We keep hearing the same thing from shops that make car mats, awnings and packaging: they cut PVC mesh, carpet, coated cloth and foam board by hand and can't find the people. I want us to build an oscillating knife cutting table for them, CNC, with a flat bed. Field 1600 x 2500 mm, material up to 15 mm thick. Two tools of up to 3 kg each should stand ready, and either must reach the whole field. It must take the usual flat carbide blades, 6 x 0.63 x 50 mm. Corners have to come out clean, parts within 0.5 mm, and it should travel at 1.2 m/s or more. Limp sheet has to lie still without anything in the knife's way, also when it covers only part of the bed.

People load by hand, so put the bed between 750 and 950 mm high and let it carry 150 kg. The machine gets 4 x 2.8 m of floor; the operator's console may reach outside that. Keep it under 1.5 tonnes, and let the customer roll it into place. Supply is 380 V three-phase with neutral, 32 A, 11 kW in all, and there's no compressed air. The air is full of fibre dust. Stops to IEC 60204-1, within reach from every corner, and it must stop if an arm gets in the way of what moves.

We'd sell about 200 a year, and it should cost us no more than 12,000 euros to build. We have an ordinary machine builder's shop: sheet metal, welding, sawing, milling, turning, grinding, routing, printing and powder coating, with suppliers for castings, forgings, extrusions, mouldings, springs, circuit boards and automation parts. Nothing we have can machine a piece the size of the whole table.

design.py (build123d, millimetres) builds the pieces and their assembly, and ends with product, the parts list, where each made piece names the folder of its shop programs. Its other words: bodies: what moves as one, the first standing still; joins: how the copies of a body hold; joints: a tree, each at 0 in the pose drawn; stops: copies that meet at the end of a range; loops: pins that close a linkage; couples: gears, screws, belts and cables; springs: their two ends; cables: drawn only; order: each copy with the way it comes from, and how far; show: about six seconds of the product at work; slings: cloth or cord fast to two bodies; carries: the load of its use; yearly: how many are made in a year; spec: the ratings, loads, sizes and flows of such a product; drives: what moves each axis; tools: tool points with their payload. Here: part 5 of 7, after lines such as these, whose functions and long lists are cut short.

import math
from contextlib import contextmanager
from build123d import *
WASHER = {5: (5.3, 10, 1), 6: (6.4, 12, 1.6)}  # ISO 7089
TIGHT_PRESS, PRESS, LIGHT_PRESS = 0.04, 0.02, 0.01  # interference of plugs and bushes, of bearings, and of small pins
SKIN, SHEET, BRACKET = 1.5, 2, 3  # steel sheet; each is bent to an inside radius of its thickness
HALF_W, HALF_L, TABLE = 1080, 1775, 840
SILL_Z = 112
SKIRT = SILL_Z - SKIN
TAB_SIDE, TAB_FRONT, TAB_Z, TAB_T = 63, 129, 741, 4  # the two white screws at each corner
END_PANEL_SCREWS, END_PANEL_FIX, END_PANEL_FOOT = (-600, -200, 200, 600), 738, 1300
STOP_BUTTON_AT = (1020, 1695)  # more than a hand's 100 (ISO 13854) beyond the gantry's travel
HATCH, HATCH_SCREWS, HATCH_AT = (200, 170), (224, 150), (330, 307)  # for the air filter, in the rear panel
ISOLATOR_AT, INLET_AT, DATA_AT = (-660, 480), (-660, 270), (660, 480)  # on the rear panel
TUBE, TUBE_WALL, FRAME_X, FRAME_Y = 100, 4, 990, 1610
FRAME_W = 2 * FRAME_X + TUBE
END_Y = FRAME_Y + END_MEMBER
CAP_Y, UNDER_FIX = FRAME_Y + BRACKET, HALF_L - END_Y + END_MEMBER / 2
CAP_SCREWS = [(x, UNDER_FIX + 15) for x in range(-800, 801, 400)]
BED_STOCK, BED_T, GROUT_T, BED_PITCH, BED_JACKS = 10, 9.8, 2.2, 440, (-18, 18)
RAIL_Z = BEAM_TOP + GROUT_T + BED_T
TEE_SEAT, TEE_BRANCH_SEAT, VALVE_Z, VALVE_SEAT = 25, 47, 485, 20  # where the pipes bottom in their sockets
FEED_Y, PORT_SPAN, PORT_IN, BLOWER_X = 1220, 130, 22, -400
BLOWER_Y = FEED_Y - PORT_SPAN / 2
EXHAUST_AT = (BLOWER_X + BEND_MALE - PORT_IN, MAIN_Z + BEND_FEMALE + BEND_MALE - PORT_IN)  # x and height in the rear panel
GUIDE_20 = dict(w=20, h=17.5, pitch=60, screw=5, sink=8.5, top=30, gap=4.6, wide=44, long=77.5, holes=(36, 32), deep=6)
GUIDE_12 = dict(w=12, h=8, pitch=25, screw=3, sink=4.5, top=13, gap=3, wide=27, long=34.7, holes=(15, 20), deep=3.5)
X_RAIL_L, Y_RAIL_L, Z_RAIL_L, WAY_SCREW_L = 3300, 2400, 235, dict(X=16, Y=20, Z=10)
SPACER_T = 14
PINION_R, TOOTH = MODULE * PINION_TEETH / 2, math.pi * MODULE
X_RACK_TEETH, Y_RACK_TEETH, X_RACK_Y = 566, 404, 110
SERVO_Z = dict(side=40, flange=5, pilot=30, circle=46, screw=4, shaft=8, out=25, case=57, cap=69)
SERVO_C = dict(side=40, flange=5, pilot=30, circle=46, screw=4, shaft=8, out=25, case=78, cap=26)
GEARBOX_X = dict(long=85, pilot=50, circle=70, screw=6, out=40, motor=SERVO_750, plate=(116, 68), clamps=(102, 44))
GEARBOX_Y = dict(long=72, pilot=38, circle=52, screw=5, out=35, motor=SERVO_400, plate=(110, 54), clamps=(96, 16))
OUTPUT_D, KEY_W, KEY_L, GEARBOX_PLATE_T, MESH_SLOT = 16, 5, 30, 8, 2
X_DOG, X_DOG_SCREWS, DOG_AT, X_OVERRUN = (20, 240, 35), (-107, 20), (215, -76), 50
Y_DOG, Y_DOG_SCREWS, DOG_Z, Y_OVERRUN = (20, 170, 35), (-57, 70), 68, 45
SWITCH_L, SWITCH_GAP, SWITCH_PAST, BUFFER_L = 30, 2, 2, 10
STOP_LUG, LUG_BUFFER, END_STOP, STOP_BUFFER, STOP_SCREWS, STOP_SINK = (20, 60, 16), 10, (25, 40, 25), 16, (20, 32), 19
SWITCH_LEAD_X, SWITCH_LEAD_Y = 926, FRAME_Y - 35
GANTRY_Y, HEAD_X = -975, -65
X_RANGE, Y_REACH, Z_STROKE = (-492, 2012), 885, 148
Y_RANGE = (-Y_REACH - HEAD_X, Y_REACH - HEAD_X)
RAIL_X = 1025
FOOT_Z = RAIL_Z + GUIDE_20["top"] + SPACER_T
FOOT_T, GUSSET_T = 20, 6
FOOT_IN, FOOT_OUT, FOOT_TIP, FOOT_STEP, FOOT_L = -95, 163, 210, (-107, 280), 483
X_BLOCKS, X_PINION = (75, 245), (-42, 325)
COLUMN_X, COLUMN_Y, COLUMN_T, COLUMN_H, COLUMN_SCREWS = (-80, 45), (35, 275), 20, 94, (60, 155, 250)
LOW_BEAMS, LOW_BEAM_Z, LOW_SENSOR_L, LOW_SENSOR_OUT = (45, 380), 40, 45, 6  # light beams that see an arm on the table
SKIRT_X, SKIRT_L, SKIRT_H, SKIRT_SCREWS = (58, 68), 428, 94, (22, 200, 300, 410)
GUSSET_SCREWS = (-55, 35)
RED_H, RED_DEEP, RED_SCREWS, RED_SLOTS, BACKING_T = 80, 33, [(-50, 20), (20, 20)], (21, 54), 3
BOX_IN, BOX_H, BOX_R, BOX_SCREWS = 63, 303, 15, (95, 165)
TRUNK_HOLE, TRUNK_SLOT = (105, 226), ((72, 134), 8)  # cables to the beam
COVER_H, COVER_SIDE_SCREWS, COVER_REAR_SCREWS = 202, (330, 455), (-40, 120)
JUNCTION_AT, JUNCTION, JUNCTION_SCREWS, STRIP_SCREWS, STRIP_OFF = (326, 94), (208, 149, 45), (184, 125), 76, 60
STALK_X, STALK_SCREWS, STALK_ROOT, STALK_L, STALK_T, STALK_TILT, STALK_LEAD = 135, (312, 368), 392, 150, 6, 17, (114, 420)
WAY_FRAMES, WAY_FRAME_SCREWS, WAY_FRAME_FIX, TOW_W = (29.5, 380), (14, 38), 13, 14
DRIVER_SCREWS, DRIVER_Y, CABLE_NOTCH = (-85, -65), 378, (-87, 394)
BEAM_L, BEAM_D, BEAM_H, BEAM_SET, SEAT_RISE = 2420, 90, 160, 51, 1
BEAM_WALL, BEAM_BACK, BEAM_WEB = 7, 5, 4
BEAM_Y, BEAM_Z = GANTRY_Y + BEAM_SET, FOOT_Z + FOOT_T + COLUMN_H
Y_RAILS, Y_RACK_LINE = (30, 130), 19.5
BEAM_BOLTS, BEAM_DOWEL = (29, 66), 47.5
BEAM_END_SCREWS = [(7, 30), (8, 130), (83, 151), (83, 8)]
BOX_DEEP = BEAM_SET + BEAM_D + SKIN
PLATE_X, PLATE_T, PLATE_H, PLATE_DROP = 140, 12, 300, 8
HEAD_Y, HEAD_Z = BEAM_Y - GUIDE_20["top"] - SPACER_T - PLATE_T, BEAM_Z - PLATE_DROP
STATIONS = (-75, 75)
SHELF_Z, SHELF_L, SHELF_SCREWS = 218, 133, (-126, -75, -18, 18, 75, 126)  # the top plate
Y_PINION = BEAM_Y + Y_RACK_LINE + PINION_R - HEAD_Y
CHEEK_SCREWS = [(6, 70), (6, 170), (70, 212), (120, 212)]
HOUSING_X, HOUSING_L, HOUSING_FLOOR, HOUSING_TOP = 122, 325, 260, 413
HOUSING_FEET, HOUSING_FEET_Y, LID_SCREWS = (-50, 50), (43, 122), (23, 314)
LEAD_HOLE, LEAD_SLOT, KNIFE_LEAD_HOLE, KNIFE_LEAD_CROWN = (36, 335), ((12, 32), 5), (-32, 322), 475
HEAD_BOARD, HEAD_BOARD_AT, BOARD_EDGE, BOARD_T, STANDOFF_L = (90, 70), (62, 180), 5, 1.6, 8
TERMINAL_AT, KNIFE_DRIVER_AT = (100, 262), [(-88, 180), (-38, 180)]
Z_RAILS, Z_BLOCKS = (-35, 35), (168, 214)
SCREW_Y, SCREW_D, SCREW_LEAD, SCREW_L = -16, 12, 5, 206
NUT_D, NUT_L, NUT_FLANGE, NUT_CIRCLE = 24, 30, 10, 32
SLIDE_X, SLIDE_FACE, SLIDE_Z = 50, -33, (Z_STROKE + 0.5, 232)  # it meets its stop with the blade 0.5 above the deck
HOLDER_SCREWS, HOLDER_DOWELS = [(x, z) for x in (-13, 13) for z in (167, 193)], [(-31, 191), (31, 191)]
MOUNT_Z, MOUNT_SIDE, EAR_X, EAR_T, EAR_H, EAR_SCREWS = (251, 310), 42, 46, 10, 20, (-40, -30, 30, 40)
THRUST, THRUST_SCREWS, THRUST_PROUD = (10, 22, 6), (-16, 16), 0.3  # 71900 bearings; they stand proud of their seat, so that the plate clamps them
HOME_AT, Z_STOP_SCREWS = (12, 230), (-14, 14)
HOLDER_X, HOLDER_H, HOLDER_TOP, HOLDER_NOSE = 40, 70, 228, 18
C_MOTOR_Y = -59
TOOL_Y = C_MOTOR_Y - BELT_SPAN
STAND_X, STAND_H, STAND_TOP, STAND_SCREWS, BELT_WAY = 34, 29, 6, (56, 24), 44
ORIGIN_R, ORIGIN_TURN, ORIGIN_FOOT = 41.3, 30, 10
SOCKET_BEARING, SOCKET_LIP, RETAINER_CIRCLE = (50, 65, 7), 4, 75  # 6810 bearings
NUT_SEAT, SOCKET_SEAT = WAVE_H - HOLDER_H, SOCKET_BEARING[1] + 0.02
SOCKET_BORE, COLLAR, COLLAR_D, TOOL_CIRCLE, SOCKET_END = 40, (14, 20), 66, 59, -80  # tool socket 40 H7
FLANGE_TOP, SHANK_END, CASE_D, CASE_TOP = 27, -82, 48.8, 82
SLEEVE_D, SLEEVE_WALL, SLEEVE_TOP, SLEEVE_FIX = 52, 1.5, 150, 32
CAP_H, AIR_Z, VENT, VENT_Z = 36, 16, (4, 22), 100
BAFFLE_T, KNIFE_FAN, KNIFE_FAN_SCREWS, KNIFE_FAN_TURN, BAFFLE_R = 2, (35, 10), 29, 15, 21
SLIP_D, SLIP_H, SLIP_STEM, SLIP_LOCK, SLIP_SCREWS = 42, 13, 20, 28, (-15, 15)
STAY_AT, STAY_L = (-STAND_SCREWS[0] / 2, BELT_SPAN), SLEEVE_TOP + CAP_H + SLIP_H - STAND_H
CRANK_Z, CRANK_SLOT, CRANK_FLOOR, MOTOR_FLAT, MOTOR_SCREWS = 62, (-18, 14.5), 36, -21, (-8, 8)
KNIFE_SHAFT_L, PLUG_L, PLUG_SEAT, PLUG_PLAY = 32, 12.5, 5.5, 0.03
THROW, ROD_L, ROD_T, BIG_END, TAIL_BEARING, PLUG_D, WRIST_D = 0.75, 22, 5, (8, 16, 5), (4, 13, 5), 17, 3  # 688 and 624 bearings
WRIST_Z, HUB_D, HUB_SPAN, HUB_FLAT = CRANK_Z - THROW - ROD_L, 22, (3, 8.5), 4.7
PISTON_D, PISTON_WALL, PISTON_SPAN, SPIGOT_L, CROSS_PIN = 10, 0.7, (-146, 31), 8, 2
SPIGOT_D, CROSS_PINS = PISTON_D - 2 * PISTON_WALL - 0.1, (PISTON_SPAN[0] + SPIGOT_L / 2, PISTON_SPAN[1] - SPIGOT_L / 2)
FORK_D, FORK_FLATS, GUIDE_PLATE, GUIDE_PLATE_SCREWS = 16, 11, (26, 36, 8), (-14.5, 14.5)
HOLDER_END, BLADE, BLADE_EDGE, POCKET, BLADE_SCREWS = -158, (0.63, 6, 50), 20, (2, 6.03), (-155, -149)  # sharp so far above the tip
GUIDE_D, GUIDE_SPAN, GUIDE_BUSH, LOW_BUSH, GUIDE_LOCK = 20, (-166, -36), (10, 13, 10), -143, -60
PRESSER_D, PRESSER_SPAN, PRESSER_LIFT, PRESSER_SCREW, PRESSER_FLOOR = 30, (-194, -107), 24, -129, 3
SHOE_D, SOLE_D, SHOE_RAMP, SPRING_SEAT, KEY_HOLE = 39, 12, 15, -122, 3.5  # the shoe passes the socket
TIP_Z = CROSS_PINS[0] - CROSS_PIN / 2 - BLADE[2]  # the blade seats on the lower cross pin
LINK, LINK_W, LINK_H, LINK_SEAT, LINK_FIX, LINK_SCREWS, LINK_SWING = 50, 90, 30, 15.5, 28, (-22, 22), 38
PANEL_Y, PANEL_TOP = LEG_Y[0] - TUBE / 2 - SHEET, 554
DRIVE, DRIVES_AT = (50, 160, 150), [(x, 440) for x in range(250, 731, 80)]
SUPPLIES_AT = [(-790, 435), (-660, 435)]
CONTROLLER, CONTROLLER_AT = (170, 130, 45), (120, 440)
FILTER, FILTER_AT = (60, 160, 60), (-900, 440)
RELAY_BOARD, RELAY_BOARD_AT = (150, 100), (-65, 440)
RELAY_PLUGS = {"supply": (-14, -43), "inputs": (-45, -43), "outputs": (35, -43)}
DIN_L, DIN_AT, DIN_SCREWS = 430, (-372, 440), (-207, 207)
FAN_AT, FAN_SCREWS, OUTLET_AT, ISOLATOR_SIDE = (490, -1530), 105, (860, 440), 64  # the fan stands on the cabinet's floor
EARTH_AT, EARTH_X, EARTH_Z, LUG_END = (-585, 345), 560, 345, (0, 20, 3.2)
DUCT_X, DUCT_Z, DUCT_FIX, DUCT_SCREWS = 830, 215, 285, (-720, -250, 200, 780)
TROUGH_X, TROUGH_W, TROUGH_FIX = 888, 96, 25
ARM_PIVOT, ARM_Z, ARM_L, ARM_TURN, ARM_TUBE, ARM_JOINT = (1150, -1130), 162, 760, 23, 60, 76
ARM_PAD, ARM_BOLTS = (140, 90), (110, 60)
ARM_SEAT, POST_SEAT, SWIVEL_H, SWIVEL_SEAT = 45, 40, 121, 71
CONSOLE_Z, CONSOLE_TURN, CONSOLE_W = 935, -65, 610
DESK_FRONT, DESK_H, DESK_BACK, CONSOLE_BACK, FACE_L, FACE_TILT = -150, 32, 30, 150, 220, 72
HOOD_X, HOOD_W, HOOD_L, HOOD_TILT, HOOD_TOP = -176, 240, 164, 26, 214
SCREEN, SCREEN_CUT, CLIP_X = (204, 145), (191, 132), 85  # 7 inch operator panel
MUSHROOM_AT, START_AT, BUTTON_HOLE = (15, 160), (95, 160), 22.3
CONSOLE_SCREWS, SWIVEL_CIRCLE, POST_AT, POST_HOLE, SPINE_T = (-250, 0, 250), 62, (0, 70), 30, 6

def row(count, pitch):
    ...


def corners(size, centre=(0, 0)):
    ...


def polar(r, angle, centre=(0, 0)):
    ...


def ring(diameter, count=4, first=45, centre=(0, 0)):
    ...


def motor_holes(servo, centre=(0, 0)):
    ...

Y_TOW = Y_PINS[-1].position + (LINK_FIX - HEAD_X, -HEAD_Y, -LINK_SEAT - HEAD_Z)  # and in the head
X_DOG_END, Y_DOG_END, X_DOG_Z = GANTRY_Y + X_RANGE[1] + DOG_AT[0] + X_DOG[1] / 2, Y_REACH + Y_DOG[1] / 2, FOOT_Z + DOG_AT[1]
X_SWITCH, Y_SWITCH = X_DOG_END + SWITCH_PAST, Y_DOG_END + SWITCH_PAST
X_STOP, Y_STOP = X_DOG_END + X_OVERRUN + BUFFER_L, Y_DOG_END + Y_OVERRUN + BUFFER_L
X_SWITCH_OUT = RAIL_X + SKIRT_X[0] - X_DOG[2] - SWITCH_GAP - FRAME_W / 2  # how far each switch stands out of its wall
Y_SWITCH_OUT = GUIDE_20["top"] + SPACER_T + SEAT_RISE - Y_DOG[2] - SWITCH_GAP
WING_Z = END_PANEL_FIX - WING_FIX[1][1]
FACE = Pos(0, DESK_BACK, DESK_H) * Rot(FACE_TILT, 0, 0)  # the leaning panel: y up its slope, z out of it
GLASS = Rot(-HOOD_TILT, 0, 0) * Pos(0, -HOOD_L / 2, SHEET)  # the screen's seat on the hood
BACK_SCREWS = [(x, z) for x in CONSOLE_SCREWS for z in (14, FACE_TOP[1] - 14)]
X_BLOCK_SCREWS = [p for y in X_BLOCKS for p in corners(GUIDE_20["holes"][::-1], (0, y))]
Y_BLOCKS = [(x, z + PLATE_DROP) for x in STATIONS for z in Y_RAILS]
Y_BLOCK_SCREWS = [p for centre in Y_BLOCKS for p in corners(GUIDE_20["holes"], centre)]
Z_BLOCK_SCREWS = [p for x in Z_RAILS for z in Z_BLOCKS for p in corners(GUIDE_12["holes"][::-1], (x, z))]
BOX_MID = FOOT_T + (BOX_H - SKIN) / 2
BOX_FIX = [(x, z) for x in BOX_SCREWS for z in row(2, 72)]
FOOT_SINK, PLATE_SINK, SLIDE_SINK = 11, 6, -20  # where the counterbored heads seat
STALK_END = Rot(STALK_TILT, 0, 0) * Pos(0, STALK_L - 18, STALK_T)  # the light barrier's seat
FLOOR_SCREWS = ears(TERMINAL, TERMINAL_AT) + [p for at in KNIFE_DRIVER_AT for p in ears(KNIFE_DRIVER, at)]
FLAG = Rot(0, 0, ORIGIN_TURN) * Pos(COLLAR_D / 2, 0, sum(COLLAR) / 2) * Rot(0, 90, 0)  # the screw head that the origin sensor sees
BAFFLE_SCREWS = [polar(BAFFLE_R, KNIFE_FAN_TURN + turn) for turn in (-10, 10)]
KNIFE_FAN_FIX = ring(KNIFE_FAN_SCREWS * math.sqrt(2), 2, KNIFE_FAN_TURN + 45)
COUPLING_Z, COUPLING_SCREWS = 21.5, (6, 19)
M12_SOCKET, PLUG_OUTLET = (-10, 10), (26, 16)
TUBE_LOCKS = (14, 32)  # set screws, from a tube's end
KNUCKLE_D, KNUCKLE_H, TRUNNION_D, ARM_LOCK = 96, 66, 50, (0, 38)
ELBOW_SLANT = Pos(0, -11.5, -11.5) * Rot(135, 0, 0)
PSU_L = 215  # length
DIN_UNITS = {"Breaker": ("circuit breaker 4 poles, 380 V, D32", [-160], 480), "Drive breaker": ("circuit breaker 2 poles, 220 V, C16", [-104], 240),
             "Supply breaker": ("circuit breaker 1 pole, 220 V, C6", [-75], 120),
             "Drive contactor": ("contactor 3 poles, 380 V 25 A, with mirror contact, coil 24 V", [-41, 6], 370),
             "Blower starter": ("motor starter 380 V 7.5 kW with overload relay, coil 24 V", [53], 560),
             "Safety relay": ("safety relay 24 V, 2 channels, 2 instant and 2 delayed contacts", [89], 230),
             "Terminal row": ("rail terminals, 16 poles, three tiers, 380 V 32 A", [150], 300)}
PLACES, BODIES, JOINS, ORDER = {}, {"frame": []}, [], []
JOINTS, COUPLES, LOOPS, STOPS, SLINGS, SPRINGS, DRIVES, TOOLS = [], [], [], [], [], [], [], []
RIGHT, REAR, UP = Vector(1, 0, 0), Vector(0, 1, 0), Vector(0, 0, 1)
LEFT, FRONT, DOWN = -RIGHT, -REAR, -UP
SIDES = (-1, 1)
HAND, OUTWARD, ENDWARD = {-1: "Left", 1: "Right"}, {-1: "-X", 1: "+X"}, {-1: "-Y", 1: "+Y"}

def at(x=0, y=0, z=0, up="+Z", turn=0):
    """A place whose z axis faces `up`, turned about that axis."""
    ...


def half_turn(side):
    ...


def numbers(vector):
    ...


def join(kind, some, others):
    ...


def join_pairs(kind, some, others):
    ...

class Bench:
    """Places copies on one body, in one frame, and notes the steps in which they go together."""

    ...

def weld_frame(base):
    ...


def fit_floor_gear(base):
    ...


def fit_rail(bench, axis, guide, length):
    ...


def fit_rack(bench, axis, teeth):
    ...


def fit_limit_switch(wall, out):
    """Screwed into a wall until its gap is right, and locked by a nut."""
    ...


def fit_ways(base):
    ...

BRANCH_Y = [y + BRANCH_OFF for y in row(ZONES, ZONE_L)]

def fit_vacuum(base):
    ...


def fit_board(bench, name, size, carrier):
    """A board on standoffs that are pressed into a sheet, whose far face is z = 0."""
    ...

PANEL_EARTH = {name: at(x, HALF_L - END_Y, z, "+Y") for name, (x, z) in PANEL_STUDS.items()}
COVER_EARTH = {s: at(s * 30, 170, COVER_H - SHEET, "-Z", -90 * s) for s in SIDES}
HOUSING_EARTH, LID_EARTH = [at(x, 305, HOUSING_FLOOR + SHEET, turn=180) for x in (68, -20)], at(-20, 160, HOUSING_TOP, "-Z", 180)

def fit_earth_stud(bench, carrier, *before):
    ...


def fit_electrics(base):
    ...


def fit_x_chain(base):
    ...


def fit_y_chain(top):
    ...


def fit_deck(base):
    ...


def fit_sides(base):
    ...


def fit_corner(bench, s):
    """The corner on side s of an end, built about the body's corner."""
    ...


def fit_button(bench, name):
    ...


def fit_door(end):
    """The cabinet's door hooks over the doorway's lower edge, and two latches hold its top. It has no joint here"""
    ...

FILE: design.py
def fit_end(end, name):
    """The skins of one end; y runs inward from it."""
    face, hatch = HALF_L - END_Y - SKIN, corners(HATCH_SCREWS, HATCH_AT)
    with end.group(f"{name} panel", FRONT * 200) as panel:
        sheet = panel.put("Front panel") if name == "front" else panel.clinched("Rear panel", [at(x, face + SKIN, z, "+Y") for x, z in hatch])
        fit_earth_stud(panel.moved(PANEL_EARTH[name]), sheet)
        if name == "front":
            fit_door(panel)
        else:
            for unit, nut, (x, z) in (("Isolator", "Button nut", ISOLATOR_AT), ("Data socket", "Button nut", DATA_AT), ("Mains gland", "Gland nut", INLET_AT)):
                panel.fit(unit, [at(-x, face, z, "-Y")], 160)
                panel.fit(nut, [at(-x, face + SKIN, z, "+Y")], 50)
            panel.fit("Isolator contacts", [at(-ISOLATOR_AT[0], face, ISOLATOR_AT[1], "-Y")], -20)
            panel.fit("Exhaust grommet", [at(-EXHAUST_AT[0], face, EXHAUST_AT[1], "-Y")], 160)
            panel.fit("Filter hatch", [at(HATCH_AT[0], face, HATCH_AT[1], "-Y")], 160)
            panel.cover_screws([at(x, face - SKIN, z, "-Y") for x, z in hatch], 8)
    end.cover_screws([at(x, face, END_PANEL_FIX, "-Y") for x in END_PANEL_SCREWS] + [at(x, UNDER_FIX, SKIRT, "-Z") for x in END_PANEL_SCREWS], 8)
    for s in SIDES:
        fit_corner(end.moved(at(s * HALF_W, 0, 0)), s)


def fit_cap(end, name):
    def tabs(depth):
        return [at(s * (HALF_W - depth), TAB_SIDE, TAB_Z, OUTWARD[s], 90 * s) for s in SIDES] + [at(s * (HALF_W - TAB_FRONT), depth, TAB_Z, "-Y") for s in SIDES]

    with end.group(f"{name} cap", UP * 250) as cap:
        top, apron = cap.put("Cap top"), cap.fit("Cap apron", [at()], -50)
        join("weld", apron, top + cap.fit("Cap tab", tabs(SKIN), -20))
        for s in SIDES:
            stop = cap.moved(at(s * STOP_BUTTON_AT[0], HALF_L - STOP_BUTTON_AT[1], TABLE))
            stop.step(stop.lay("Corner stop") + stop.lay("Corner stop head", [at(0, 0, 10)]), UP * 60)
            stop.fit("Button nut", [at(0, 0, -SHEET, "-Z")], 100)
    end.screws(4, 8, tabs(0), "White screw")
    end.screws(3, 8, [at(x, y, TABLE) for x, y in CAP_SCREWS], "Sunk screw")


def fit_servo(bench, axis, servo, rotor_body):
    copies = bench.lay(f"{axis} stator") + bench.on(rotor_body).lay(f"{axis} rotor") + bench.lay(f"{axis} encoder")
    bench.step(copies, UP * 60)
    bench.screws(servo["screw"], 2 * servo["flange"], [at(x, y, servo["flange"]) for x, y in motor_holes(servo)])
    return copies[:2]


def fit_rack_drive(bench, name, axis, gearbox, rack, plugs, thick):
    """Gearbox, pinion and servo, about the gearbox's seat under a plate so thick; the motor's plugs are turned by `plugs`."""
    (rack_copy, rack_frame), d = rack, gearbox["screw"]
    bench.fit(f"{axis} gearbox plate", [at()], -50)
    bench.fit(f"Washer M{d}", [at(x, y, thick) for x, y in corners(gearbox["clamps"])], 20)
    bench.screws(d, 5 * math.ceil((thick + GEARBOX_PLATE_T) / 5), [at(x, y, thick + WASHER[d][2]) for x, y in corners(gearbox["clamps"])])
    local = (rack_frame.inverse() * bench.frame).position
    mesh = rack_frame * at(local.X, local.Y, local.Z, turn=-90 - math.degrees(local.X / PINION_R))
    pinion = Bench(bench.joint(f"{name} pinion", "hinge", f"{name} pinion", UP).body, mesh, bench.steps)
    rotor = bench.joint(f"{name} rotor", "hinge", f"{name} rotor", UP).moved(at(turn=plugs))
    _, output, sun = bench.step(bench.lay(f"{axis} gearbox") + pinion.lay(f"{axis} gearbox output") + rotor.lay(f"{axis} gearbox input"), UP * 200)
    bench.screws(d, 16, [at(x, y, -GEARBOX_PLATE_T, "-Z") for x, y in ring(gearbox["circle"])])
    gear, = pinion.fit("Pinion", [at(0, 0, 1 - local.Z)], -100)
    pinion.screws(5, 8, [at(18, 0, 26 - local.Z, "+X")], "Set screw")
    COUPLES.append({"follows": f"{name} pinion", "drive": axis, "between": [gear, rack_copy],
                    "ratio": -math.degrees(Plane(rack_frame).x_dir.dot(REAR if axis == "X" else RIGHT) / PINION_R)})
    COUPLES.append({"follows": f"{name} rotor", "drive": f"{name} pinion", "ratio": 5, "between": [sun, output], "unit": True})
    return fit_servo(bench.moved(at(0, 0, gearbox["long"], turn=plugs)), axis, gearbox["motor"], rotor.body)


def fit_low_barrier(wall, thick):
    """One end of a low light beam, between two nuts in a wall whose face is z = 0."""
    wall.fit("Low barrier", [at(0, 0, LOW_SENSOR_OUT)], 60)
    wall.fit("Barrier nut", [at(), at(0, 0, -thick, "-Z")], 45)


def fit_foot(bench, s, rack):
    """One gantry foot, about its rail; x is mirrored on the left."""
    skirt_x = sum(SKIRT_X) / 2
    bench.fit("Block spacer", [at(0, y, -SPACER_T, turn=90) for y in X_BLOCKS], 50)
    with bench.group(f"{HAND[s].lower()} foot", UP * 150) as foot:
        foot.put(f"{HAND[s]} foot plate")
        columns = foot.fit("Column", [at(s * x, 0, FOOT_T) for x in COLUMN_X], 50)
        foot.screws(8, 25, [at(s * x, y, FOOT_T - FOOT_SINK, "-Z") for x in COLUMN_X for y in COLUMN_SCREWS])
        join("press", foot.fit("Dowel", [at(s * COLUMN_X[0], BEAM_SET + BEAM_DOWEL, FOOT_T + COLUMN_H - 10)], 20), columns[:1])
        fit_low_barrier(foot.moved(at(s * (COLUMN_X[0] - COLUMN_T / 2), LOW_BEAMS[0], LOW_BEAM_Z, OUTWARD[-s])), COLUMN_T)
        motor = fit_rack_drive(foot.moved(at(s * X_PINION[0], X_PINION[1])), f"{HAND[s].lower()} X", "X", GEARBOX_X, rack, -90 * s, FOOT_T)
        foot.fit("Foot skirt", [at(s * skirt_x, 0, 0)], -100)
        foot.screws(5, 20, [at(s * skirt_x, y, FOOT_SINK) for y in SKIRT_SCREWS])
        foot.fit("Stop dog", [at(s * SKIRT_X[0], *DOG_AT, OUTWARD[-s])], 50)
        foot.screws(5, 16, [at(s * SKIRT_X[1], DOG_AT[0] + y, DOG_AT[1], OUTWARD[s]) for y in X_DOG_SCREWS], "Button screw")
        frames = [foot.fit(f"{HAND[s * way]} way frame", [at(0, y, 0, turn=half_turn(way))], -100)[0] for y, way in zip(WAY_FRAMES, (1, -1))]
        foot.cover_screws([at(s * x, y + way * WAY_FRAME_FIX, -BRACKET, "-Z") for x in WAY_FRAME_SCREWS for y, way in zip(WAY_FRAMES, (1, -1))])
        foot.put("Foot gusset", [at(0, GUSSET_T / 2, 0, turn=half_turn(s))], FRONT * 50)
        foot.screws(4, 16, [at(s * x, 0, FOOT_T / 2, "-Y") for x in GUSSET_SCREWS], "Button screw")
        with foot.moved(at(0, 0, FOOT_T)).group(f"{HAND[s].lower()} red cover", UP * 120) as red:
            join("glue", red.put(f"{HAND[s]} red cover"), red.put("Slot backing", [at(-5 * s, SKIN, sum(RED_SLOTS) / 2)], REAR * 50))
        foot.cover_screws([at(s * x, y, FOOT_T + SKIN) for x, y in RED_SCREWS])
    bench.screws(5, 30, [at(x, y, FOOT_SINK) for x, y in X_BLOCK_SCREWS])
    if s > 0:
        bench.screws(4, 25, [at(x, DRIVER_Y, FOOT_T) for x in DRIVER_SCREWS])
    return motor, frames


WAY_SPANS = ((-END_Y, GANTRY_Y + WAY_FRAMES[0] - BRACKET / 2), (GANTRY_Y + WAY_FRAMES[1] + BRACKET / 2, END_Y))
BEAM_SPANS = ((-BEAM_L / 2, HEAD_X - PLATE_X - BRACKET), (HEAD_X + PLATE_X + BRACKET, BEAM_L / 2))


def fit_way_bellows(base, s, frames):
    for end, name, span, frame in zip(SIDES, ("Front", "Rear"), WAY_SPANS, frames):
        plate = base.fit("Way end plate", [at(s * RAIL_X, end * (END_Y + BRACKET / 2), FOOT_Z, turn=half_turn(s))], 120)
        base.cover_screws([at(s * FRAME_X + x, end * (END_Y + BRACKET), RAIL_Z - BED_T / 2, ENDWARD[end]) for x in row(2, 60)])
        bellows = base.lay(f"{name} way bellows", [at(s * RAIL_X, sum(span) / 2, FOOT_Z, turn=half_turn(s))])
        base.steps.append({"put": bellows, "in_place": "opened"})
        join("glue", bellows, plate + [frame])  # by self-adhesive hook-and-loop tape
        SLINGS.append(bellows + ["frame", "gantry"])


def fit_beam(bench):
    with bench.group("beam", UP * 200) as beam:
        beam.put("Beam")
        for z in Y_RAILS:
            fit_rail(beam.moved(at(0, 0, z, "-Y")), "Y", GUIDE_20, Y_RAIL_L)
        for x in STATIONS:
            beam.on("carriage").put("Y block", [at(HEAD_X + x, 0, z, "-Y") for z in Y_RAILS], RIGHT * 1450)
        rack = fit_rack(beam.moved(at(0, Y_RACK_LINE, BEAM_H)), "Y", Y_RACK_TEETH)
        for s in SIDES:
            stop = beam.moved(at(s * Y_STOP, SEAT_RISE, DOG_Z, "-Y", -90 * s))
            stop.fit("End stop", [at()], 60)
            stop.screws(5, 30, [at(0, y, STOP_SINK) for y in STOP_SCREWS])
            stop.fit("Buffer", [at(0, 0, STOP_BUFFER, "-Y")], 20)
            fit_limit_switch(beam.moved(at(s * Y_SWITCH, SEAT_RISE, DOG_Z, "-Y", 90)), Y_SWITCH_OUT)
            beam.fit("Beam grommet", [at(s * Y_SWITCH, BEAM_D, DOG_Z, "+Y")], 20)
            beam.put("Beam end plate", [at(s * (BEAM_L + BRACKET) / 2, 0, 0)], RIGHT * s * 50)
            beam.screws(5, 12, [at(s * (BEAM_L / 2 + BRACKET), y, z, OUTWARD[s]) for y, z in BEAM_END_SCREWS])
    bench.screws(8, 20, [at(s * (RAIL_X + x), y, BEAM_WALL) for s in SIDES for x in COLUMN_X for y in BEAM_BOLTS])
    return rack


KNIFE_SOCKETS = [at(x + KNIFE_LEAD_HOLE[0], PLATE_T, KNIFE_LEAD_HOLE[1], "-Y") for x in STATIONS]


def fit_carriage(head, rack):
    head.fit("Block spacer", [at(x, PLATE_T + SPACER_T, z, "-Y") for x, z in Y_BLOCKS], 50)
    with head.group("carriage", UP * 300) as carriage:
        carriage.put("Top plate")
        motor = fit_rack_drive(carriage.moved(at(0, Y_PINION, SHELF_Z - PLATE_T)), "Y", "Y", GEARBOX_Y, rack, -90, PLATE_T)
        carriage.put("Carriage plate", [at()], FRONT * 50)
        carriage.screws(5, 16, [at(x, PLATE_SINK, SHELF_Z - PLATE_T / 2, "-Y") for x in SHELF_SCREWS])
        carriage.fit("Z stop", [at(x, 0, 0) for x in STATIONS], -20)
        carriage.cover_screws([at(x + u, PLATE_T / 2, -BRACKET, "-Z") for x in STATIONS for u in Z_STOP_SCREWS])
    head.screws(5, 25, [at(x, PLATE_SINK, z, "-Y") for x, z in Y_BLOCK_SCREWS])
    head.put("Carriage dog", [at(0, PLATE_T, DOG_Z + PLATE_DROP, "+Y", -90)], RIGHT * 300, FRONT * 100)
    head.screws(5, 12, [at(x, PLATE_SINK, DOG_Z + PLATE_DROP, "-Y") for x in Y_DOG_SCREWS])
    head.put("Pinion guard", [at(0, SHELF_L, SHELF_Z)], REAR * 50)
    head.cover_screws([at(x, SHELF_L + SHEET, SHELF_Z - PLATE_T / 2, "+Y") for x in STATIONS])
    for s in SIDES:
        head.put("Carriage cheek", [at(s * (PLATE_X + BRACKET / 2), 0, 0)], FRONT * 200)
        head.cover_screws([at(s * (PLATE_X + BRACKET), y, z, OUTWARD[s]) for y, z in CHEEK_SCREWS])
    with head.group("head housing", UP * 220) as housing:
        chain_side = housing.put("Housing chain side", [at(SHEET / 2 - HOUSING_X, 0, 0)])
        front, back = ([at(x, y, HOUSING_TOP - SHEET, "-Z") for x in STATIONS] for y in LID_SCREWS)
        back += [at(x, y, HOUSING_FLOOR, "-Z") for x, y in FLOOR_SCREWS]
        walls = housing.clinched("Housing front", front, RIGHT * 50) + housing.clinched("Housing back", back, RIGHT * 300)
        join("weld", housing.moved(at(*Y_TOW)).clinched("Chain shelf", [at(0, y, -SHEET, "-Z") for y in LINK_SCREWS], RIGHT * 150), walls[1:])
        join("weld", walls, chain_side + housing.put("Housing side", [at(HOUSING_X - SHEET / 2, 0, 0)], RIGHT * 50))
        housing.fit("Slot grommet", [at(x + LEAD_HOLE[0], PLATE_T, LEAD_HOLE[1], "-Y") for x in STATIONS], 20)
        housing.fit("Knife socket", KNIFE_SOCKETS, 20)
        housing.fit("Knife socket nut", [place * at(0, 0, -SHEET, "-Z") for place in KNIFE_SOCKETS], 20)
        for place in HOUSING_EARTH:
            fit_earth_stud(housing.moved(place), walls[1:], REAR * 30, UP * 160)
        fit_board(housing.moved(at(*HEAD_BOARD_AT, HOUSING_FLOOR)), "Head board", HEAD_BOARD, walls[1:])
        floor = housing.moved(at(0, 0, HOUSING_FLOOR + SHEET))
        floor.fit("Head terminals", [at(*TERMINAL_AT)], 160)
        floor.fit("Knife driver", [at(*place) for place in KNIFE_DRIVER_AT], 160)
        floor.cover_screws([at(x, y, SHEET) for x, y in FLOOR_SCREWS], 8)
    head.cover_screws([at(x, y, SHELF_Z + SHEET) for x in HOUSING_FEET for y in HOUSING_FEET_Y])
    head.fit("Proximity switch", [at(x + HOME_AT[0], 0, HOME_AT[1], "-Y") for x in STATIONS], 40)
    head.fit("Switch nut", [at(x + HOME_AT[0], PLATE_T + SHEET, HOME_AT[1], "+Y") for x in STATIONS], 20, UP * 200)
    DRIVES.append({"joint": "Y", "by": motor, "rated": 265, "peak": 790, "speed": 1400})


def build_socket(block_bench, k):
    """The socket block with its hollow shaft, about the tool's axis."""
    socket = block_bench.joint(f"C{k}", "hinge", f"socket {k}", UP)
    holder = block_bench.put("Socket block")
    seated, upper = block_bench.bearing("Socket", at(0, 0, -SOCKET_LIP - SOCKET_BEARING[2]), socket.body, DOWN * 80)
    join("glue", seated, holder)  # by retaining compound; the lower outer ring floats
    socket.fit("Inner spacer", [at(0, 0, NUT_SEAT + SOCKET_BEARING[2])], -80)
    _, lower = block_bench.bearing("Socket", at(0, 0, NUT_SEAT), socket.body, DOWN * 20)
    block_bench.fit("Wave spring", [at(0, 0, -HOLDER_H)], -20)  # preloads both bearings with more than the knife shakes
    block_bench.fit("Bearing retainer", [at(0, 0, -HOLDER_H)], -20)
    block_bench.screws(3, 8, [at(x, y, -HOLDER_H - BRACKET, "-Z") for x, y in ring(RETAINER_CIRCLE)], "Button screw")
    with socket.group(f"socket shaft {k}", UP * 100) as shaft:
        tube = shaft.put("Tool socket")
        join("press", shaft.fit("Key pin", [at(-TOOL_CIRCLE / 2, 0, COLLAR[0] + 0.5)], 20) + upper + lower, tube)
        pulley = shaft.fit("Socket pulley", [at()], -110)
        shaft.screws(3, 4, [at(SOCKET_BEARING[0] / 2 + 4, 0, 8, "+X")], "Set screw")
        shaft.screws(3, 4, [FLAG])
    socket.fit("Socket lock nut", [at(0, 0, NUT_SEAT, "-Z")], 20)
    origin = block_bench.moved(at(*polar(ORIGIN_R, ORIGIN_TURN), turn=ORIGIN_TURN))
    origin.fit("Origin sensor", [at()], 40)
    origin.screws(3, 8, [at(0, ORIGIN_FOOT, 3)], "Button screw")
    join("press", block_bench.fit("Dowel", [at(x, SLIDE_FACE - TOOL_Y - 9, z - HOLDER_TOP, "+Y") for x, z in HOLDER_DOWELS], 20), holder)
    return pulley


def fit_station(station, k, s):
    """One tool station: rails, slide, ball screw and both servos."""
    for x in Z_RAILS:
        fit_rail(station.moved(at(x, 0, Z_RAIL_L / 2, "-Y", 90)), "Z", GUIDE_12, Z_RAIL_L)
    lift = station.joint(f"Z{k}", "slide", f"slide {k}", UP, (0, SCREW_Y, SLIDE_Z[1]), range=[-Z_STROKE, 0])
    spindle = station.joint(f"Z{k} screw", "hinge", f"ball screw {k}", UP, (0, SCREW_Y, MOUNT_Z[0])).body
    with lift.group(f"slide {k}", UP * 330) as slide:
        slide.put("Z slide")
        slide.put("Z block", [at(x, 0, z, "-Y", 90) for x in Z_RAILS for z in Z_BLOCKS], REAR * 30)
        slide.screws(3, 10, [at(x, SLIDE_SINK, z, "-Y") for x, z in Z_BLOCK_SCREWS])
        with slide.moved(at(0, TOOL_Y, HOLDER_TOP)).group(f"socket block {k}", FRONT * 30) as holder:
            large = build_socket(holder, k)
        slide.screws(5, 30, [at(x, -GUIDE_12["top"], z, "+Y") for x, z in HOLDER_SCREWS])
        pair = slide.on(spindle).lay("Ball screw", [at(0, SCREW_Y, MOUNT_Z[0] - THRUST_PROUD)]) + slide.lay("Ball nut", [at(0, SCREW_Y, SLIDE_Z[1])])
        slide.step(pair, UP * 230)
        slide.screws(4, 20, [at(x, y, SLIDE_Z[1] + NUT_FLANGE) for x, y in ring(NUT_CIRCLE, centre=(0, SCREW_Y))])
    COUPLES.append({"follows": f"Z{k} screw", "drive": f"Z{k}", "ratio": -360 / SCREW_LEAD, "between": pair, "unit": True})
    top = station.moved(at(0, SCREW_Y, MOUNT_Z[0] - THRUST_PROUD))
    with top.group(f"Z mount {k}", UP * 200) as mount:
        mount.put("Z mount", [at(0, 0, THRUST_PROUD)])
        for z in (THRUST[2], 0):
            mount.bearing("Thrust", at(0, 0, z), spindle, DOWN * 20)
        mount.fit("Thrust plate", [at()], -20)
        mount.screws(3, 8, [at(x, 0, -BRACKET, "-Z") for x in THRUST_SCREWS], "Button screw")  # tightened in turn, to 0.6 N m
    station.screws(4, 20, [at(x, -EAR_T, MOUNT_Z[0] + EAR_H / 2, "-Y") for x in EAR_SCREWS])
    shaft = top.on(spindle).moved(at(turn=half_turn(-s)))
    shaft.fit("Screw lock nut", [at(0, 0, 2 * THRUST[2])], 60)
    shaft.fit("Coupling", [at(0, 0, COUPLING_Z)], 60)
    motor = fit_servo(station.moved(at(0, SCREW_Y, MOUNT_Z[1])), "Z", SERVO_Z, spindle)
    shaft.screws(4, 6, [at(-10, 0, COUPLING_Z + z, "-X") for z in COUPLING_SCREWS], "Set screw")
    DRIVES.append({"joint": f"Z{k}", "by": motor, "rated": 350, "peak": 1050, "speed": 250, "brake": True})
    drive = lift.moved(at(0, C_MOTOR_Y, HOLDER_TOP))
    rotor = drive.joint(f"C{k} rotor", "hinge", f"C{k} rotor", UP).body
    with drive.group(f"C drive {k}", UP * 220) as stand:
        stand.put("Motor stand")
        motor = fit_servo(stand.moved(at(0, 0, STAND_H, turn=-90)), "C", SERVO_C, rotor)
        small = stand.on(rotor).fit("Motor pulley", [at(turn=-90)], -30)
        stand.on(rotor).screws(3, 4, [at(0, -8, 17.5, "-Y")], "Set screw")
    belt, = lift.lay("Belt", [at(0, TOOL_Y, HOLDER_TOP)])
    lift.steps.append({"put": [belt], "in_place": "wound"})  # endless, and slipped over both pulleys while the stand is loose
    drive.screws(5, 40, [at(x, y, STAND_H) for x, y in corners(STAND_SCREWS)])
    drive.fit("Arm stay", [at(STAY_AT[0], 0, STAND_H, turn=90)], 20)
    COUPLES.append({"follows": f"C{k} rotor", "drive": f"C{k}", "between": small + large, "belt": belt})
    DRIVES.append({"joint": f"C{k}", "by": motor, "rated": 1.2, "peak": 3.6, "speed": 4500})

def fit_knife(socket, k):
    """The oscillating knife, built on the bench and dropped into its socket; drawn at the bottom of the stroke."""
    journal, half = CRANK_Z - THROW, ROD_T / 2
    tail = at(CRANK_SLOT[0] + KNIFE_SHAFT_L - TAIL_BEARING[2], 0, CRANK_Z, "+X")
    crank = socket.joint(f"knife {k}", "hinge", f"crank {k}", RIGHT, (0, 0, CRANK_Z))
    rod = crank.joint(f"big end {k}", "hinge", f"rod {k}", RIGHT, (0, 0, journal)).body
    piston = socket.joint(f"stroke {k}", "slide", f"piston {k}", UP, (0, 0, GUIDE_LOCK), range=[0, 2 * THROW]).body
    presser = socket.joint(f"presser {k}", "slide", f"presser {k}", UP, (0, 0, PRESSER_SCREW), range=[0, PRESSER_LIFT]).body
    LOOPS.append({"between": [rod, piston], "at": socket.point(0, 0, WRIST_Z), "axis": socket.way(RIGHT)})
    with socket.group(f"knife {k}", UP * 420) as tool:
        body = tool.put("Knife body")
        tool.fit("Guide plate", [at(0, 0, CRANK_FLOOR)], 60)
        with tool.group(f"crank drive {k}", UP * 260) as drive:
            link = drive.on(rod).put("Connecting rod", [at(0, 0, journal, "+X", 90)])
            outer, inner = drive.on(rod).bearing("Big end", at(-half, 0, journal, "+X"), crank.body, RIGHT * 10)
            join("press", outer + drive.on(rod).fit("Rod bush", [at(-half, 0, WRIST_Z, "+X")], 10), link)
            join("press", drive.on(crank.body).fit("Eccentric", [at(0, 0, journal, "+X", 90)], 10), inner)
            seat = [at(CRANK_SLOT[0], 0, CRANK_Z, "+X", 90)]
            rotor = drive.on(crank.body).put("Knife rotor", seat, LEFT * 30)
            drive.on(crank.body).screws(3, 4, [at(sum(HUB_SPAN) / 2, 0, CRANK_Z - TAIL_BEARING[0] / 2 - 4, "-Z")], "Set screw")
            outer, inner = drive.bearing("Tail", tail, crank.body, RIGHT * 10)
            join("press", inner, rotor)  # flush with the shaft's end, while its other end stands bare on the anvil
            motor = drive.put("Knife stator", seat, LEFT * 30) + rotor  # an outrunner: the stator slides on with its two bearings, and the motor's own circlip keeps it
            with drive.on(piston).group(f"piston {k}", DOWN * 20) as plunger:
                tube = plunger.put("Piston")
                ends = plunger.fit("Blade holder", [at()], -20) + plunger.fit("Piston head", [at()], 20)
                join("glue", ends, tube)
                join_pairs("press", plunger.fit("Cross pin", [at(0.1 - PISTON_D / 2, 0, z, "+X") for z in CROSS_PINS], 20), ends)
            join("press", ends[1:], drive.on(piston).fit("Wrist pin", [at(0.1 - FORK_D / 2, 0, WRIST_Z, "+X")], 20))
        plug = tool.fit("Bearing plug", [tail], 30)
        join("press", plug, body)
        join("glue", plug, outer)  # by anaerobic retaining compound of medium strength, so that the ring doesn't creep under the turning load
        tool.screws(3, 6, [at(MOTOR_FLAT, 0, CRANK_Z + z, "-X") for z in MOTOR_SCREWS], "Button screw")  # once the plug has lined the shaft up
        with tool.group(f"guide {k}", DOWN * 140) as guide:
            join("press", guide.put("Guide tube"), guide.fit("Guide bush", [at(0, 0, LOW_BUSH), at(0, 0, GUIDE_SPAN[1], "-Z")], -40))
        tool.screws(4, 8, [at(GUIDE_D / 2 + 8, 0, GUIDE_LOCK, "+X")], "Set screw")
        tool.screws(3, 16, [at(0, y, CRANK_FLOOR + GUIDE_PLATE[2]) for y in GUIDE_PLATE_SCREWS])  # once the piston has found the plate its place
        tool.on(piston).fit("Blade", [at(-LIGHT_PRESS, 0, TIP_Z)], -30)  # its two screws press it onto the pocket's wall
        tool.on(piston).screws(3, 4, [at(BLADE[0] / 2 - 2 * LIGHT_PRESS + 4, 0, z, "+X") for z in BLADE_SCREWS], "Set screw", RIGHT * 10)
        spring, = tool.fit("Presser spring", [at(0, 0, SPRING_SEAT)], -120)
        pair = tool.on(presser).fit("Presser cap", [at()], -100) + tool.screws(3, 4, [at(GUIDE_D / 2, 0, PRESSER_SCREW, "+X")])
        top = tool.moved(at(0, 0, CASE_TOP + BAFFLE_T))
        top.fit("Baffle", [at(0, 0, -BAFFLE_T)], 20)
        top.screws(3, 8, [at(x, y) for x, y in BAFFLE_SCREWS])
        top.fit("Knife fan", [at(turn=KNIFE_FAN_TURN)], 20)
        top.screws(3, 12, [at(x, y, KNIFE_FAN[1]) for x, y in KNIFE_FAN_FIX])
        tool.fit("Knife sleeve", [at(0, 0, FLANGE_TOP)], 80)
        tool.fit("Knife cap", [at(0, 0, SLEEVE_TOP)], 20)
        tool.screws(3, 6, [at(0, s * SLEEVE_D / 2, z, ENDWARD[s]) for s in SIDES for z in (SLEEVE_FIX, SLEEVE_TOP + FLANGE_TOP - SLEEVE_FIX)], "Button screw")
        crown = tool.moved(at(0, 0, SLEEVE_TOP + CAP_H))
        still = crown.on(f"slide {k}")
        crown.step(crown.lay("Slip ring rotor") + still.lay("Slip ring case"), UP * 20)
        tool.screws(4, 8, [at(SLIP_STEM / 2 + 8, 0, SLEEVE_TOP + SLIP_LOCK, "+X")], "Set screw", RIGHT * 10)
        port = [at(0, -SLEEVE_D / 2, SLEEVE_TOP + AIR_Z, "-Y")]
        tool.fit("Air fitting", port, 20) if k == 1 else tool.screws(5, 8, port, "Set screw")
    socket.screws(3, 12, [at(x, y, FLANGE_TOP) for x, y in ring(TOOL_CIRCLE, 3, 0)])
    arm = socket.on(still.body).moved(at(0, 0, STAND_H + STAY_L))
    arm.fit("Torque arm", [at()], 20)
    arm.screws(3, 6, [at(x, 0, SHEET) for x in SLIP_SCREWS], "Button screw")
    arm.screws(5, 12, [at(*STAY_AT, SHEET)], "Button screw")
    STOPS.extend({"joint": f"presser {k}", "at": end, "between": pair} for end in (0, PRESSER_LIFT))
    SPRINGS.append({"copy": spring, "from": [socket.body, socket.point(0, 0, SHANK_END)], "to": [presser, socket.point(0, 0, SPRING_SEAT)]})
    DRIVES.append({"joint": f"knife {k}", "by": motor, "rated": 0.04, "peak": 0.1, "speed": 108000})
    TOOLS.append({"on": body[0], "at": socket.point(0, 0, TIP_Z), "payload_kg": 3})


def fit_housing_lid(head):
    with head.group("housing lid", UP * 60) as lid:
        fit_earth_stud(lid.moved(LID_EARTH), lid.put("Housing lid", [at(0, 0, HOUSING_TOP)]))
    head.cover_screws([at(x, y, HOUSING_TOP + SHEET) for x in STATIONS for y in LID_SCREWS], 8)
    head.fit("Knife plug", [place * at(0, 0, M12_SOCKET[1]) for place in KNIFE_SOCKETS], 10, UP * 150)


def fit_motor_cover(bench, s):
    outer, hand = FOOT_OUT + SHEET, HAND[s].lower()
    with bench.group(f"{hand} motor cover", UP * 250) as cover:
        sheet = cover.clinched(f"{HAND[s]} motor cover", [at(s * STALK_X, y, COVER_H - SHEET, "-Z") for y in STALK_SCREWS])
        fit_earth_stud(cover.moved(COVER_EARTH[s]), sheet)
        fit_low_barrier(cover.moved(at(s * (FOOT_STEP[0] - SHEET), LOW_BEAMS[1], LOW_BEAM_Z, OUTWARD[-s])), SHEET)
        cover.fit("Cover grommet", [at(s * TRUNK_HOLE[0], TRUNK_HOLE[1], COVER_H)], 20)
        cover.fit("Lead grommet", [at(s * STALK_LEAD[0], STALK_LEAD[1], COVER_H)], 20)
        box = cover.moved(at(s * outer, *JUNCTION_AT, OUTWARD[s], 90))
        box.fit("Junction box", [at()], 30)
        box.fit("Lid standoff", [at(u, v, SKIN) for u, v in corners(JUNCTION_SCREWS)], 60)
        box.fit("Terminal strip", [at(STRIP_OFF, 0, SKIN, turn=90)], 60)
        box.cover_screws([at(u, v, -SHEET, "-Z") for u, v in corners(JUNCTION_SCREWS) + [(STRIP_OFF, v) for v in row(2, STRIP_SCREWS)]])
        box.fit("Box plug", [at(-JUNCTION[0] / 2, 0, (JUNCTION[2] + SKIN) / 2, "-X")], 20)
        box.fit("Junction lid", [at(0, 0, JUNCTION[2] + SKIN)], 20)
        box.cover_screws([at(u, v, JUNCTION[2] + SKIN + SHEET) for u, v in corners(JUNCTION_SCREWS)])
        with cover.moved(at(s * STALK_X, STALK_ROOT, COVER_H)).group(f"{hand} stalk", UP * 50) as stalk:
            stalk.put("Sensor stalk")
            stalk.fit("Light barrier", [STALK_END], 20)
            stalk.moved(STALK_END).cover_screws([at(0, y, -STALK_T, "-Z") for y in row(2, 20)], 12)
        cover.cover_screws([at(s * STALK_X, y, COVER_H + STALK_T) for y in STALK_SCREWS], 12)
    bench.cover_screws([at(s * x, FOOT_L + SHEET, FOOT_T / 2, "+Y") for x in COVER_REAR_SCREWS]
                       + [at(s * (FOOT_STEP[0] - SHEET), COVER_SIDE_SCREWS[0], FOOT_T / 2, OUTWARD[-s]), at(s * outer, COVER_SIDE_SCREWS[1], FOOT_T / 2, OUTWARD[s])])


def fit_end_box(bench, s):
    with bench.group(f"{HAND[s].lower()} end box", RIGHT * s * 200) as box:
        hand = at() if s > 0 else at(up="-Z", turn=180)
        join("weld", box.put("End box", [at(0, 0, BOX_MID) * hand]), box.put("End box lid", [at(0, 0, FOOT_T + BOX_H - SKIN / 2) * hand], UP * 20))
    bench.cover_screws([at(s * x, BOX_DEEP, BOX_MID + z, "+Y") for x, z in BOX_FIX])


ARM_FRAME = at(*ARM_PIVOT, ARM_Z, turn=ARM_TURN)
POST_FRAME = ARM_FRAME * at(0, -ARM_L, CONSOLE_Z - ARM_Z)
CONSOLE_FRAME = POST_FRAME * at(turn=CONSOLE_TURN - ARM_TURN) * at(*POST_AT).inverse()
HOOD = FACE * at(HOOD_X, HOOD_TOP)


def fit_console(base):
    pivot, arm, post, half = base.moved(at(*ARM_PIVOT, ARM_Z)), base.on("arm").moved(ARM_FRAME), base.on("arm").moved(POST_FRAME), ARM_JOINT / 2
    _, knuckle = pivot.step(pivot.lay("Wall joint") + arm.lay("Arm knuckle"), RIGHT * 200)
    base.screws(8, 20, [at(HALF_W + 8, y, z, "+X") for y, z in corners(ARM_BOLTS, (ARM_PIVOT[1], ARM_Z))])
    lever = pivot.fit("Clamping lever", [at(*ARM_LOCK, KNUCKLE_H / 2, turn=180)], 30)
    pivot.joint("arm", "hinge", "arm", UP, range=[0, 100], holds_by=lever + [knuckle])  # as the joint's own stops are set, a hand's 100 clear of the gantry
    arm.fit("Console arm", [at(0, -ARM_SEAT, 0, "-Y")], 60)
    join("press", arm.put("Elbow", [at(0, -ARM_L, 0)], FRONT * 60), arm.fit("Elbow lid", [at(0, -ARM_L, 0) * ELBOW_SLANT], 20))
    arm.screws(8, 8, [at(0, y, half) for v in TUBE_LOCKS for y in (-ARM_SEAT - v, ARM_SEAT + v - ARM_L)], "Set screw")
    arm.fit("Console post", [at(0, -ARM_L, POST_SEAT)], 60)
    arm.screws(8, 8, [at(0, -ARM_L - half, POST_SEAT + v, "-Y") for v in TUBE_LOCKS], "Set screw")
    console = base.on("console").moved(CONSOLE_FRAME)
    _, flange = post.step(post.lay("Swivel base") + console.lay("Swivel flange", [at(*POST_AT)]), UP * 60)
    post.screws(8, 8, [at(0, -half, -SWIVEL_SEAT - v, "-Y") for v in TUBE_LOCKS], "Set screw")
    lever = post.fit("Clamping lever", [at(-28, 0, -42, "-X", -90)], 30)
    post.joint("console", "hinge", "console", UP, range=[0, 100], holds_by=lever + [flange])  # as the stops inside the coupling are set, for the same gap
    with console.group("console", UP * 50) as case:
        nuts = [at(x, CONSOLE_BACK - SHEET, z, "-Y") for x, z in BACK_SCREWS]
        floor = case.clinched("Console floor", nuts[::2])
        join("weld", case.fit("Console spine", [at(*POST_AT, SHEET)], 50), floor)
        shell = floor + case.clinched("Console face", nuts[1::2], UP * 100)
        for s in SIDES:
            join("weld", case.put("Console side", [at(s * (CONSOLE_W - SHEET) / 2, 0, 0)], RIGHT * s * 20), shell)
        hood = case.moved(HOOD)
        cheeks = hood.fit("Hood cheek", [at(s * (HOOD_W - SHEET) / 2, 0, 0) for s in SIDES], 200)
        roof = hood.fit("Screen hood", [at()], 200)
        join("weld", cheeks, shell[1:] + roof)
        case.fit("Console grommet", [at(*POST_AT, SHEET + SPINE_T)], 40, REAR * 200)
        glass = hood.moved(GLASS)
        screen = glass.step(glass.lay("Touch panel") + glass.lay("Touch glass"), UP * 60)
        join("glue", screen[:1], screen[1:])
        glass.fit("Panel clip", [at(turn=half_turn(s)) for s in SIDES], -30)
        glass.cover_screws([at(s * CLIP_X, 0, -30, "-Z") for s in SIDES])
        join("glue", case.fit("Stop ring", [FACE * at(*MUSHROOM_AT)], 20), shell[1:])
        fit_button(case.moved(FACE * at(*MUSHROOM_AT)), "Console stop")
        fit_button(case.moved(FACE * at(*START_AT)), "Start button")
    console.screws(6, 20, [at(x, y, SHEET + SPINE_T) for x, y in ring(SWIVEL_CIRCLE, centre=POST_AT)], "Screw", UP * 30, REAR * 200)
    console.put("Console back", [at(0, CONSOLE_BACK, 0)], REAR * 30)
    console.cover_screws([at(x, CONSOLE_BACK + SHEET, z, "+Y") for x, z in BACK_SCREWS], 8)


BASE = Bench("frame", Location(), ORDER)
GANTRY = BASE.joint("X", "slide", "gantry", REAR, (RAIL_X, GANTRY_Y + sum(X_BLOCKS) / 2, RAIL_Z), range=list(X_RANGE))
FEET = {s: GANTRY.moved(at(s * RAIL_X, GANTRY_Y, FOOT_Z)) for s in SIDES}
BEAM = GANTRY.moved(at(0, BEAM_Y, BEAM_Z))
TRAY = BEAM.moved(at(0, 0, BEAM_H - SEAT_RISE))
HEAD = GANTRY.joint("Y", "slide", "carriage", RIGHT, (HEAD_X, BEAM_Y, BEAM_Z + BEAM_H / 2), range=list(Y_RANGE)).moved(at(HEAD_X, HEAD_Y, HEAD_Z))
ENDS = {"front": BASE.moved(at(0, -HALF_L, 0)), "rear": BASE.moved(at(0, HALF_L, 0, turn=180))}


def assemble():
    weld_frame(BASE)
    fit_floor_gear(BASE)
    racks = fit_ways(BASE)
    fit_vacuum(BASE)
    fit_electrics(BASE)
    fit_x_chain(BASE)
    fit_deck(BASE)
    fit_sides(BASE)
    for name, end in ENDS.items():
        fit_end(end, name)
    for s in SIDES:
        motor, frames = fit_foot(FEET[s], s, racks[s])
        fit_way_bellows(BASE, s, frames)
    DRIVES.append({"joint": "X", "by": motor, "rated": 500, "peak": 1500, "speed": 1400})  # the right servo; the left one gives as much again
    fit_carriage(HEAD, fit_beam(BEAM))
    for k, (s, x) in enumerate(zip(SIDES, STATIONS), 1):
        fit_station(HEAD.moved(at(x, 0, 0)), k, s)
        fit_knife(HEAD.on(f"socket {k}").moved(at(x, TOOL_Y, HOLDER_TOP)), k)
    for k, (s, span) in enumerate(zip(SIDES, BEAM_SPANS), 1):
        bellows = GANTRY.lay(f"{HAND[s]} beam bellows", [at(sum(span) / 2, HEAD_Y, HEAD_Z, turn=-90)])
        ORDER.append({"put": bellows, "in_place": "opened"})
        join("glue", bellows, [f"Beam end plate-{k}", f"Carriage cheek-{k}"])  # by self-adhesive hook-and-loop tape
        SLINGS.append(bellows + ["gantry", "carriage"])
        fit_end_box(FEET[s], s)
        fit_motor_cover(FEET[s], s)
    fit_y_chain(TRAY)
    fit_housing_lid(HEAD)
    for name, end in ENDS.items():
        fit_cap(end, name)
    fit_console(BASE)


assemble()


CABLES, LANES = [], []
BEND = 3.2  # radius, in diameters
FLOOR = DUCT_Z + SHEET + 9  # cables in a trough
DRIVE_X = [x for x, _ in DRIVES_AT]
TERMINALS = {**{name + " 2" * k: (DIN_AT[0] + x, DIN_AT[1] - 45) for name, (_, places, _) in DIN_UNITS.items() for k, x in enumerate(places)},
             **{name: (x, z - DRIVE[1] / 2) for name, (x, z) in zip(("C1", "C2", "Z1", "Z2", "Y", "left X", "right X"), DRIVES_AT)},
             **{name: (x - 10, z - PSU_L / 2 + 2) for name, (x, z) in zip(("Control supply", "Tool supply"), SUPPLIES_AT)},
             **{name: (x, z - size[1] / 2) for name, size, (x, z) in (("Controller", CONTROLLER, CONTROLLER_AT), ("Filter", FILTER, FILTER_AT))},
             **{f"Relay {name}": (RELAY_BOARD_AT[0] + x, RELAY_BOARD_AT[1] + z) for name, (x, z) in RELAY_PLUGS.items()}}
LAYER, EARTH_GREEN = 5.5, "#7fae2e plastic"  # the chains carry two layers, each so far from their middle
SERVO_LEADS = ((6, -10), (5, 14))  # screened power and encoder lead: diameter, and its plug from the end of the motor's case
HEAD_LEADS = [(axis, j) for axis in ("Z1", "C1", "Y", "Z2", "C2") for j in (0, 1)]


def cable(d, *runs, finish="black rubber"):
    """A cable from corner to corner of its runs."""
    route = [point for run in runs for point in run]
    legs = [(Vector(b[1]) - Vector(a[1])).normalized() for a, b in zip(route, route[1:])]
    through = []
    for (body, point, *way), before, after in zip(route, legs[:1] + legs, legs + legs[-1:]):
        reach = BEND * d * math.tan(math.radians(before.get_angle(after)) / 2)
        if way or reach < 1:
            through.append([body, point, way[0] if way else numbers(after)])
        else:
            through += [[body, numbers(Vector(point) - before * reach), numbers(before)], [body, numbers(Vector(point) + after * reach), numbers(after)]]
    CABLES.append({"d": d, "finish": finish, "through": through})


def duct_lane():
    """The next free place in the wiring duct."""
    k = len(LANES)
    LANES.append((PANEL_Y - 30 - 10 * (k % 11), DUCT_Z + 12 + 8 * (k // 11)))
    return LANES[-1]


def drop(unit, lane, offset=0):
    x, z = TERMINALS[unit]
    return BASE.run((x + offset, PANEL_Y - 12, z), (x + offset, PANEL_Y - 12, z - 25), (x + offset, *lane))


def leave_plate(unit, x, z=FLOOR, offset=0):
    """From a unit along the duct, and under the plate's wing into a trough."""
    y, high = duct_lane()
    lane = (min(y, PANEL_Y - 60), high)
    return drop(unit, lane, offset) + BASE.run((x, lane[0], z))


def along_chain(chain, pins, offset, layer):
    links = [Bench(f"{chain['name']} link {k}", pin, None) for k, pin in enumerate(pins[:-1], 1)]
    return [(link.body, link.point(LINK / 2, offset, layer), link.way(RIGHT)) for link in links]


def to_lug(stud, seat=1):
    return stud.moved(at(0, 0, seat)).run((0, LUG_END[1] + 25, LUG_END[2]), LUG_END)


def to_junction(s, z, y=JUNCTION_AT[0] - 6):
    """From inside a motor cover to the terminal strip of its junction box."""
    x = s * (FOOT_OUT + 14)
    return FEET[s].run((x, y, z), (x, JUNCTION_AT[0] + STRIP_OFF - 10, z))


def wire_base():
    inlet, switch, half, left = INLET_AT, (ISOLATOR_AT[0], END_Y - 55, ISOLATOR_AT[1]), ISOLATOR_SIDE / 2, -TROUGH_X
    cable(16, BASE.run((inlet[0], HALF_L + 150, 8), (inlet[0], HALF_L - 25, 8), (inlet[0], HALF_L - 25, inlet[1]), (inlet[0], END_Y - 70, inlet[1]),
                       (inlet[0], END_Y - 70, inlet[1] + 80), (*switch[:2], switch[2] - 60), (*switch[:2], switch[2] - half)))
    cable(16, leave_plate("Breaker", left - 10), BASE.run((left - 10, switch[1] - 40, FLOOR), (left - 10, switch[1], switch[2]), (switch[0] - half, *switch[1:])))
    box = BLOWER_X - 170
    cable(12, leave_plate("Blower starter", left + 30), BASE.run((left + 30, 830, FLOOR), (left + 30, 830, 470), (box, 830, 470), (box, 1000, 470), (box, 1000, 635),
                                                               (box, BLOWER_Y - 55, 635)))
    for d, first, second in ((9, "Breaker", "Filter"), (9, "Breaker", "Blower starter"), (9, "Filter", "Drive breaker"), (8, "Drive breaker", "Drive contactor"),
                             (8, "Drive contactor", "Drive contactor 2"), (8, "Drive contactor 2", "C1"), (8, "Drive contactor 2", "Tool supply"), (8, "Filter", "Supply breaker"),
                             (6, "Supply breaker", "Control supply"), (5, "Control supply", "Terminal row"),
                             (5, "Tool supply", "Terminal row"), (5, "Terminal row", "Controller"), (5, "Terminal row", "Relay supply"),
                             (4, "Terminal row", "Safety relay"), (4, "Safety relay", "Drive contactor"), (4, "Safety relay", "Drive contactor 2"),
                             (4, "Safety relay", "Controller"), (4, "Safety relay", "C1"), (4, "Relay outputs", "Safety relay"), (4, "Safety relay", "Blower starter"),
                             (6, "Controller", "Relay inputs"), (6, "Controller", "C1")):
        lane, apart = duct_lane(), math.copysign(3 + 2 * (len(LANES) % 3), TERMINALS[second][0] - TERMINALS[first][0])
        cable(d, drop(first, lane, -apart), drop(second, lane, apart)[::-1], finish="grey rubber")
    lane, (x, y) = duct_lane(), (FAN_AT[0], FAN_AT[1] - 50)
    cable(4, drop("Terminal row", lane, 15), BASE.run((x, *lane), (x, lane[0], DUCT_FIX + 10), (x, y, DUCT_FIX + 10), (x, y, SILL_Z + 25)), finish="grey rubber")
    x, y = TROUGH_X - 42, END_Y - 110
    cable(6, leave_plate("Controller", x, offset=-65), BASE.run((x, y, FLOOR), (x, y, DATA_AT[1]), (DATA_AT[0], y, DATA_AT[1]), (DATA_AT[0], END_Y + SKIN - 42, DATA_AT[1])))
    top, y = DRIVES_AT[0][1] + DRIVE[1] / 2, PANEL_Y - DRIVE[2] / 2
    for x, onward in zip(DRIVE_X, DRIVE_X[1:]):  # mains, safe torque off and bus, from drive to drive
        for d, shift in ((7, -25), (4, 5), (5, 35)):
            cable(d, BASE.run((x + 12, y + shift, top), (x + 12, y + shift, top + 24), (onward - 12, y + shift, top + 24), (onward - 12, y + shift, top)), finish="grey rubber")
    x, actuator = TROUGH_X - 20, 80
    cable(7, leave_plate("Relay outputs", x, FLOOR + 30, -15), BASE.run((x, BRANCH_Y[0], FLOOR + 30), (actuator, BRANCH_Y[0], FLOOR + 60), (actuator, BRANCH_Y[0], VALVE_Z - 35)))
    for y, onward in zip(BRANCH_Y, BRANCH_Y[1:]):
        cable(7, BASE.run((actuator, y + 30, VALVE_Z), (actuator, (y + onward) / 2, VALVE_Z - 20), (actuator, onward - 30, VALVE_Z)))
    for s in SIDES:
        for end in SIDES:
            x, y, z, down = s * FRAME_X, end * X_SWITCH, X_DOG_Z, end * SWITCH_LEAD_Y
            wall, high = s * SWITCH_LEAD_X, FLOOR + 20 + 3 * end
            cable(3, leave_plate("Controller", wall, high, 40 * s + 10 * end),
                  BASE.run((wall, down, high), (wall, down, z), (x, down, z), (x, y, z), (s * (FRAME_W / 2 + X_SWITCH_OUT - SWITCH_L), y, z)))
            x, y, z, high, down = s * STOP_BUTTON_AT[0], end * STOP_BUTTON_AT[1], WING_Z, high + 12, down + end * 15
            cable(5, leave_plate("Safety relay", wall, high, 3 * (s + 2 * end)), BASE.run((wall, down, high), (wall, down, z), (x, down, z), (x, y, z), (x, y, TABLE - 42)))
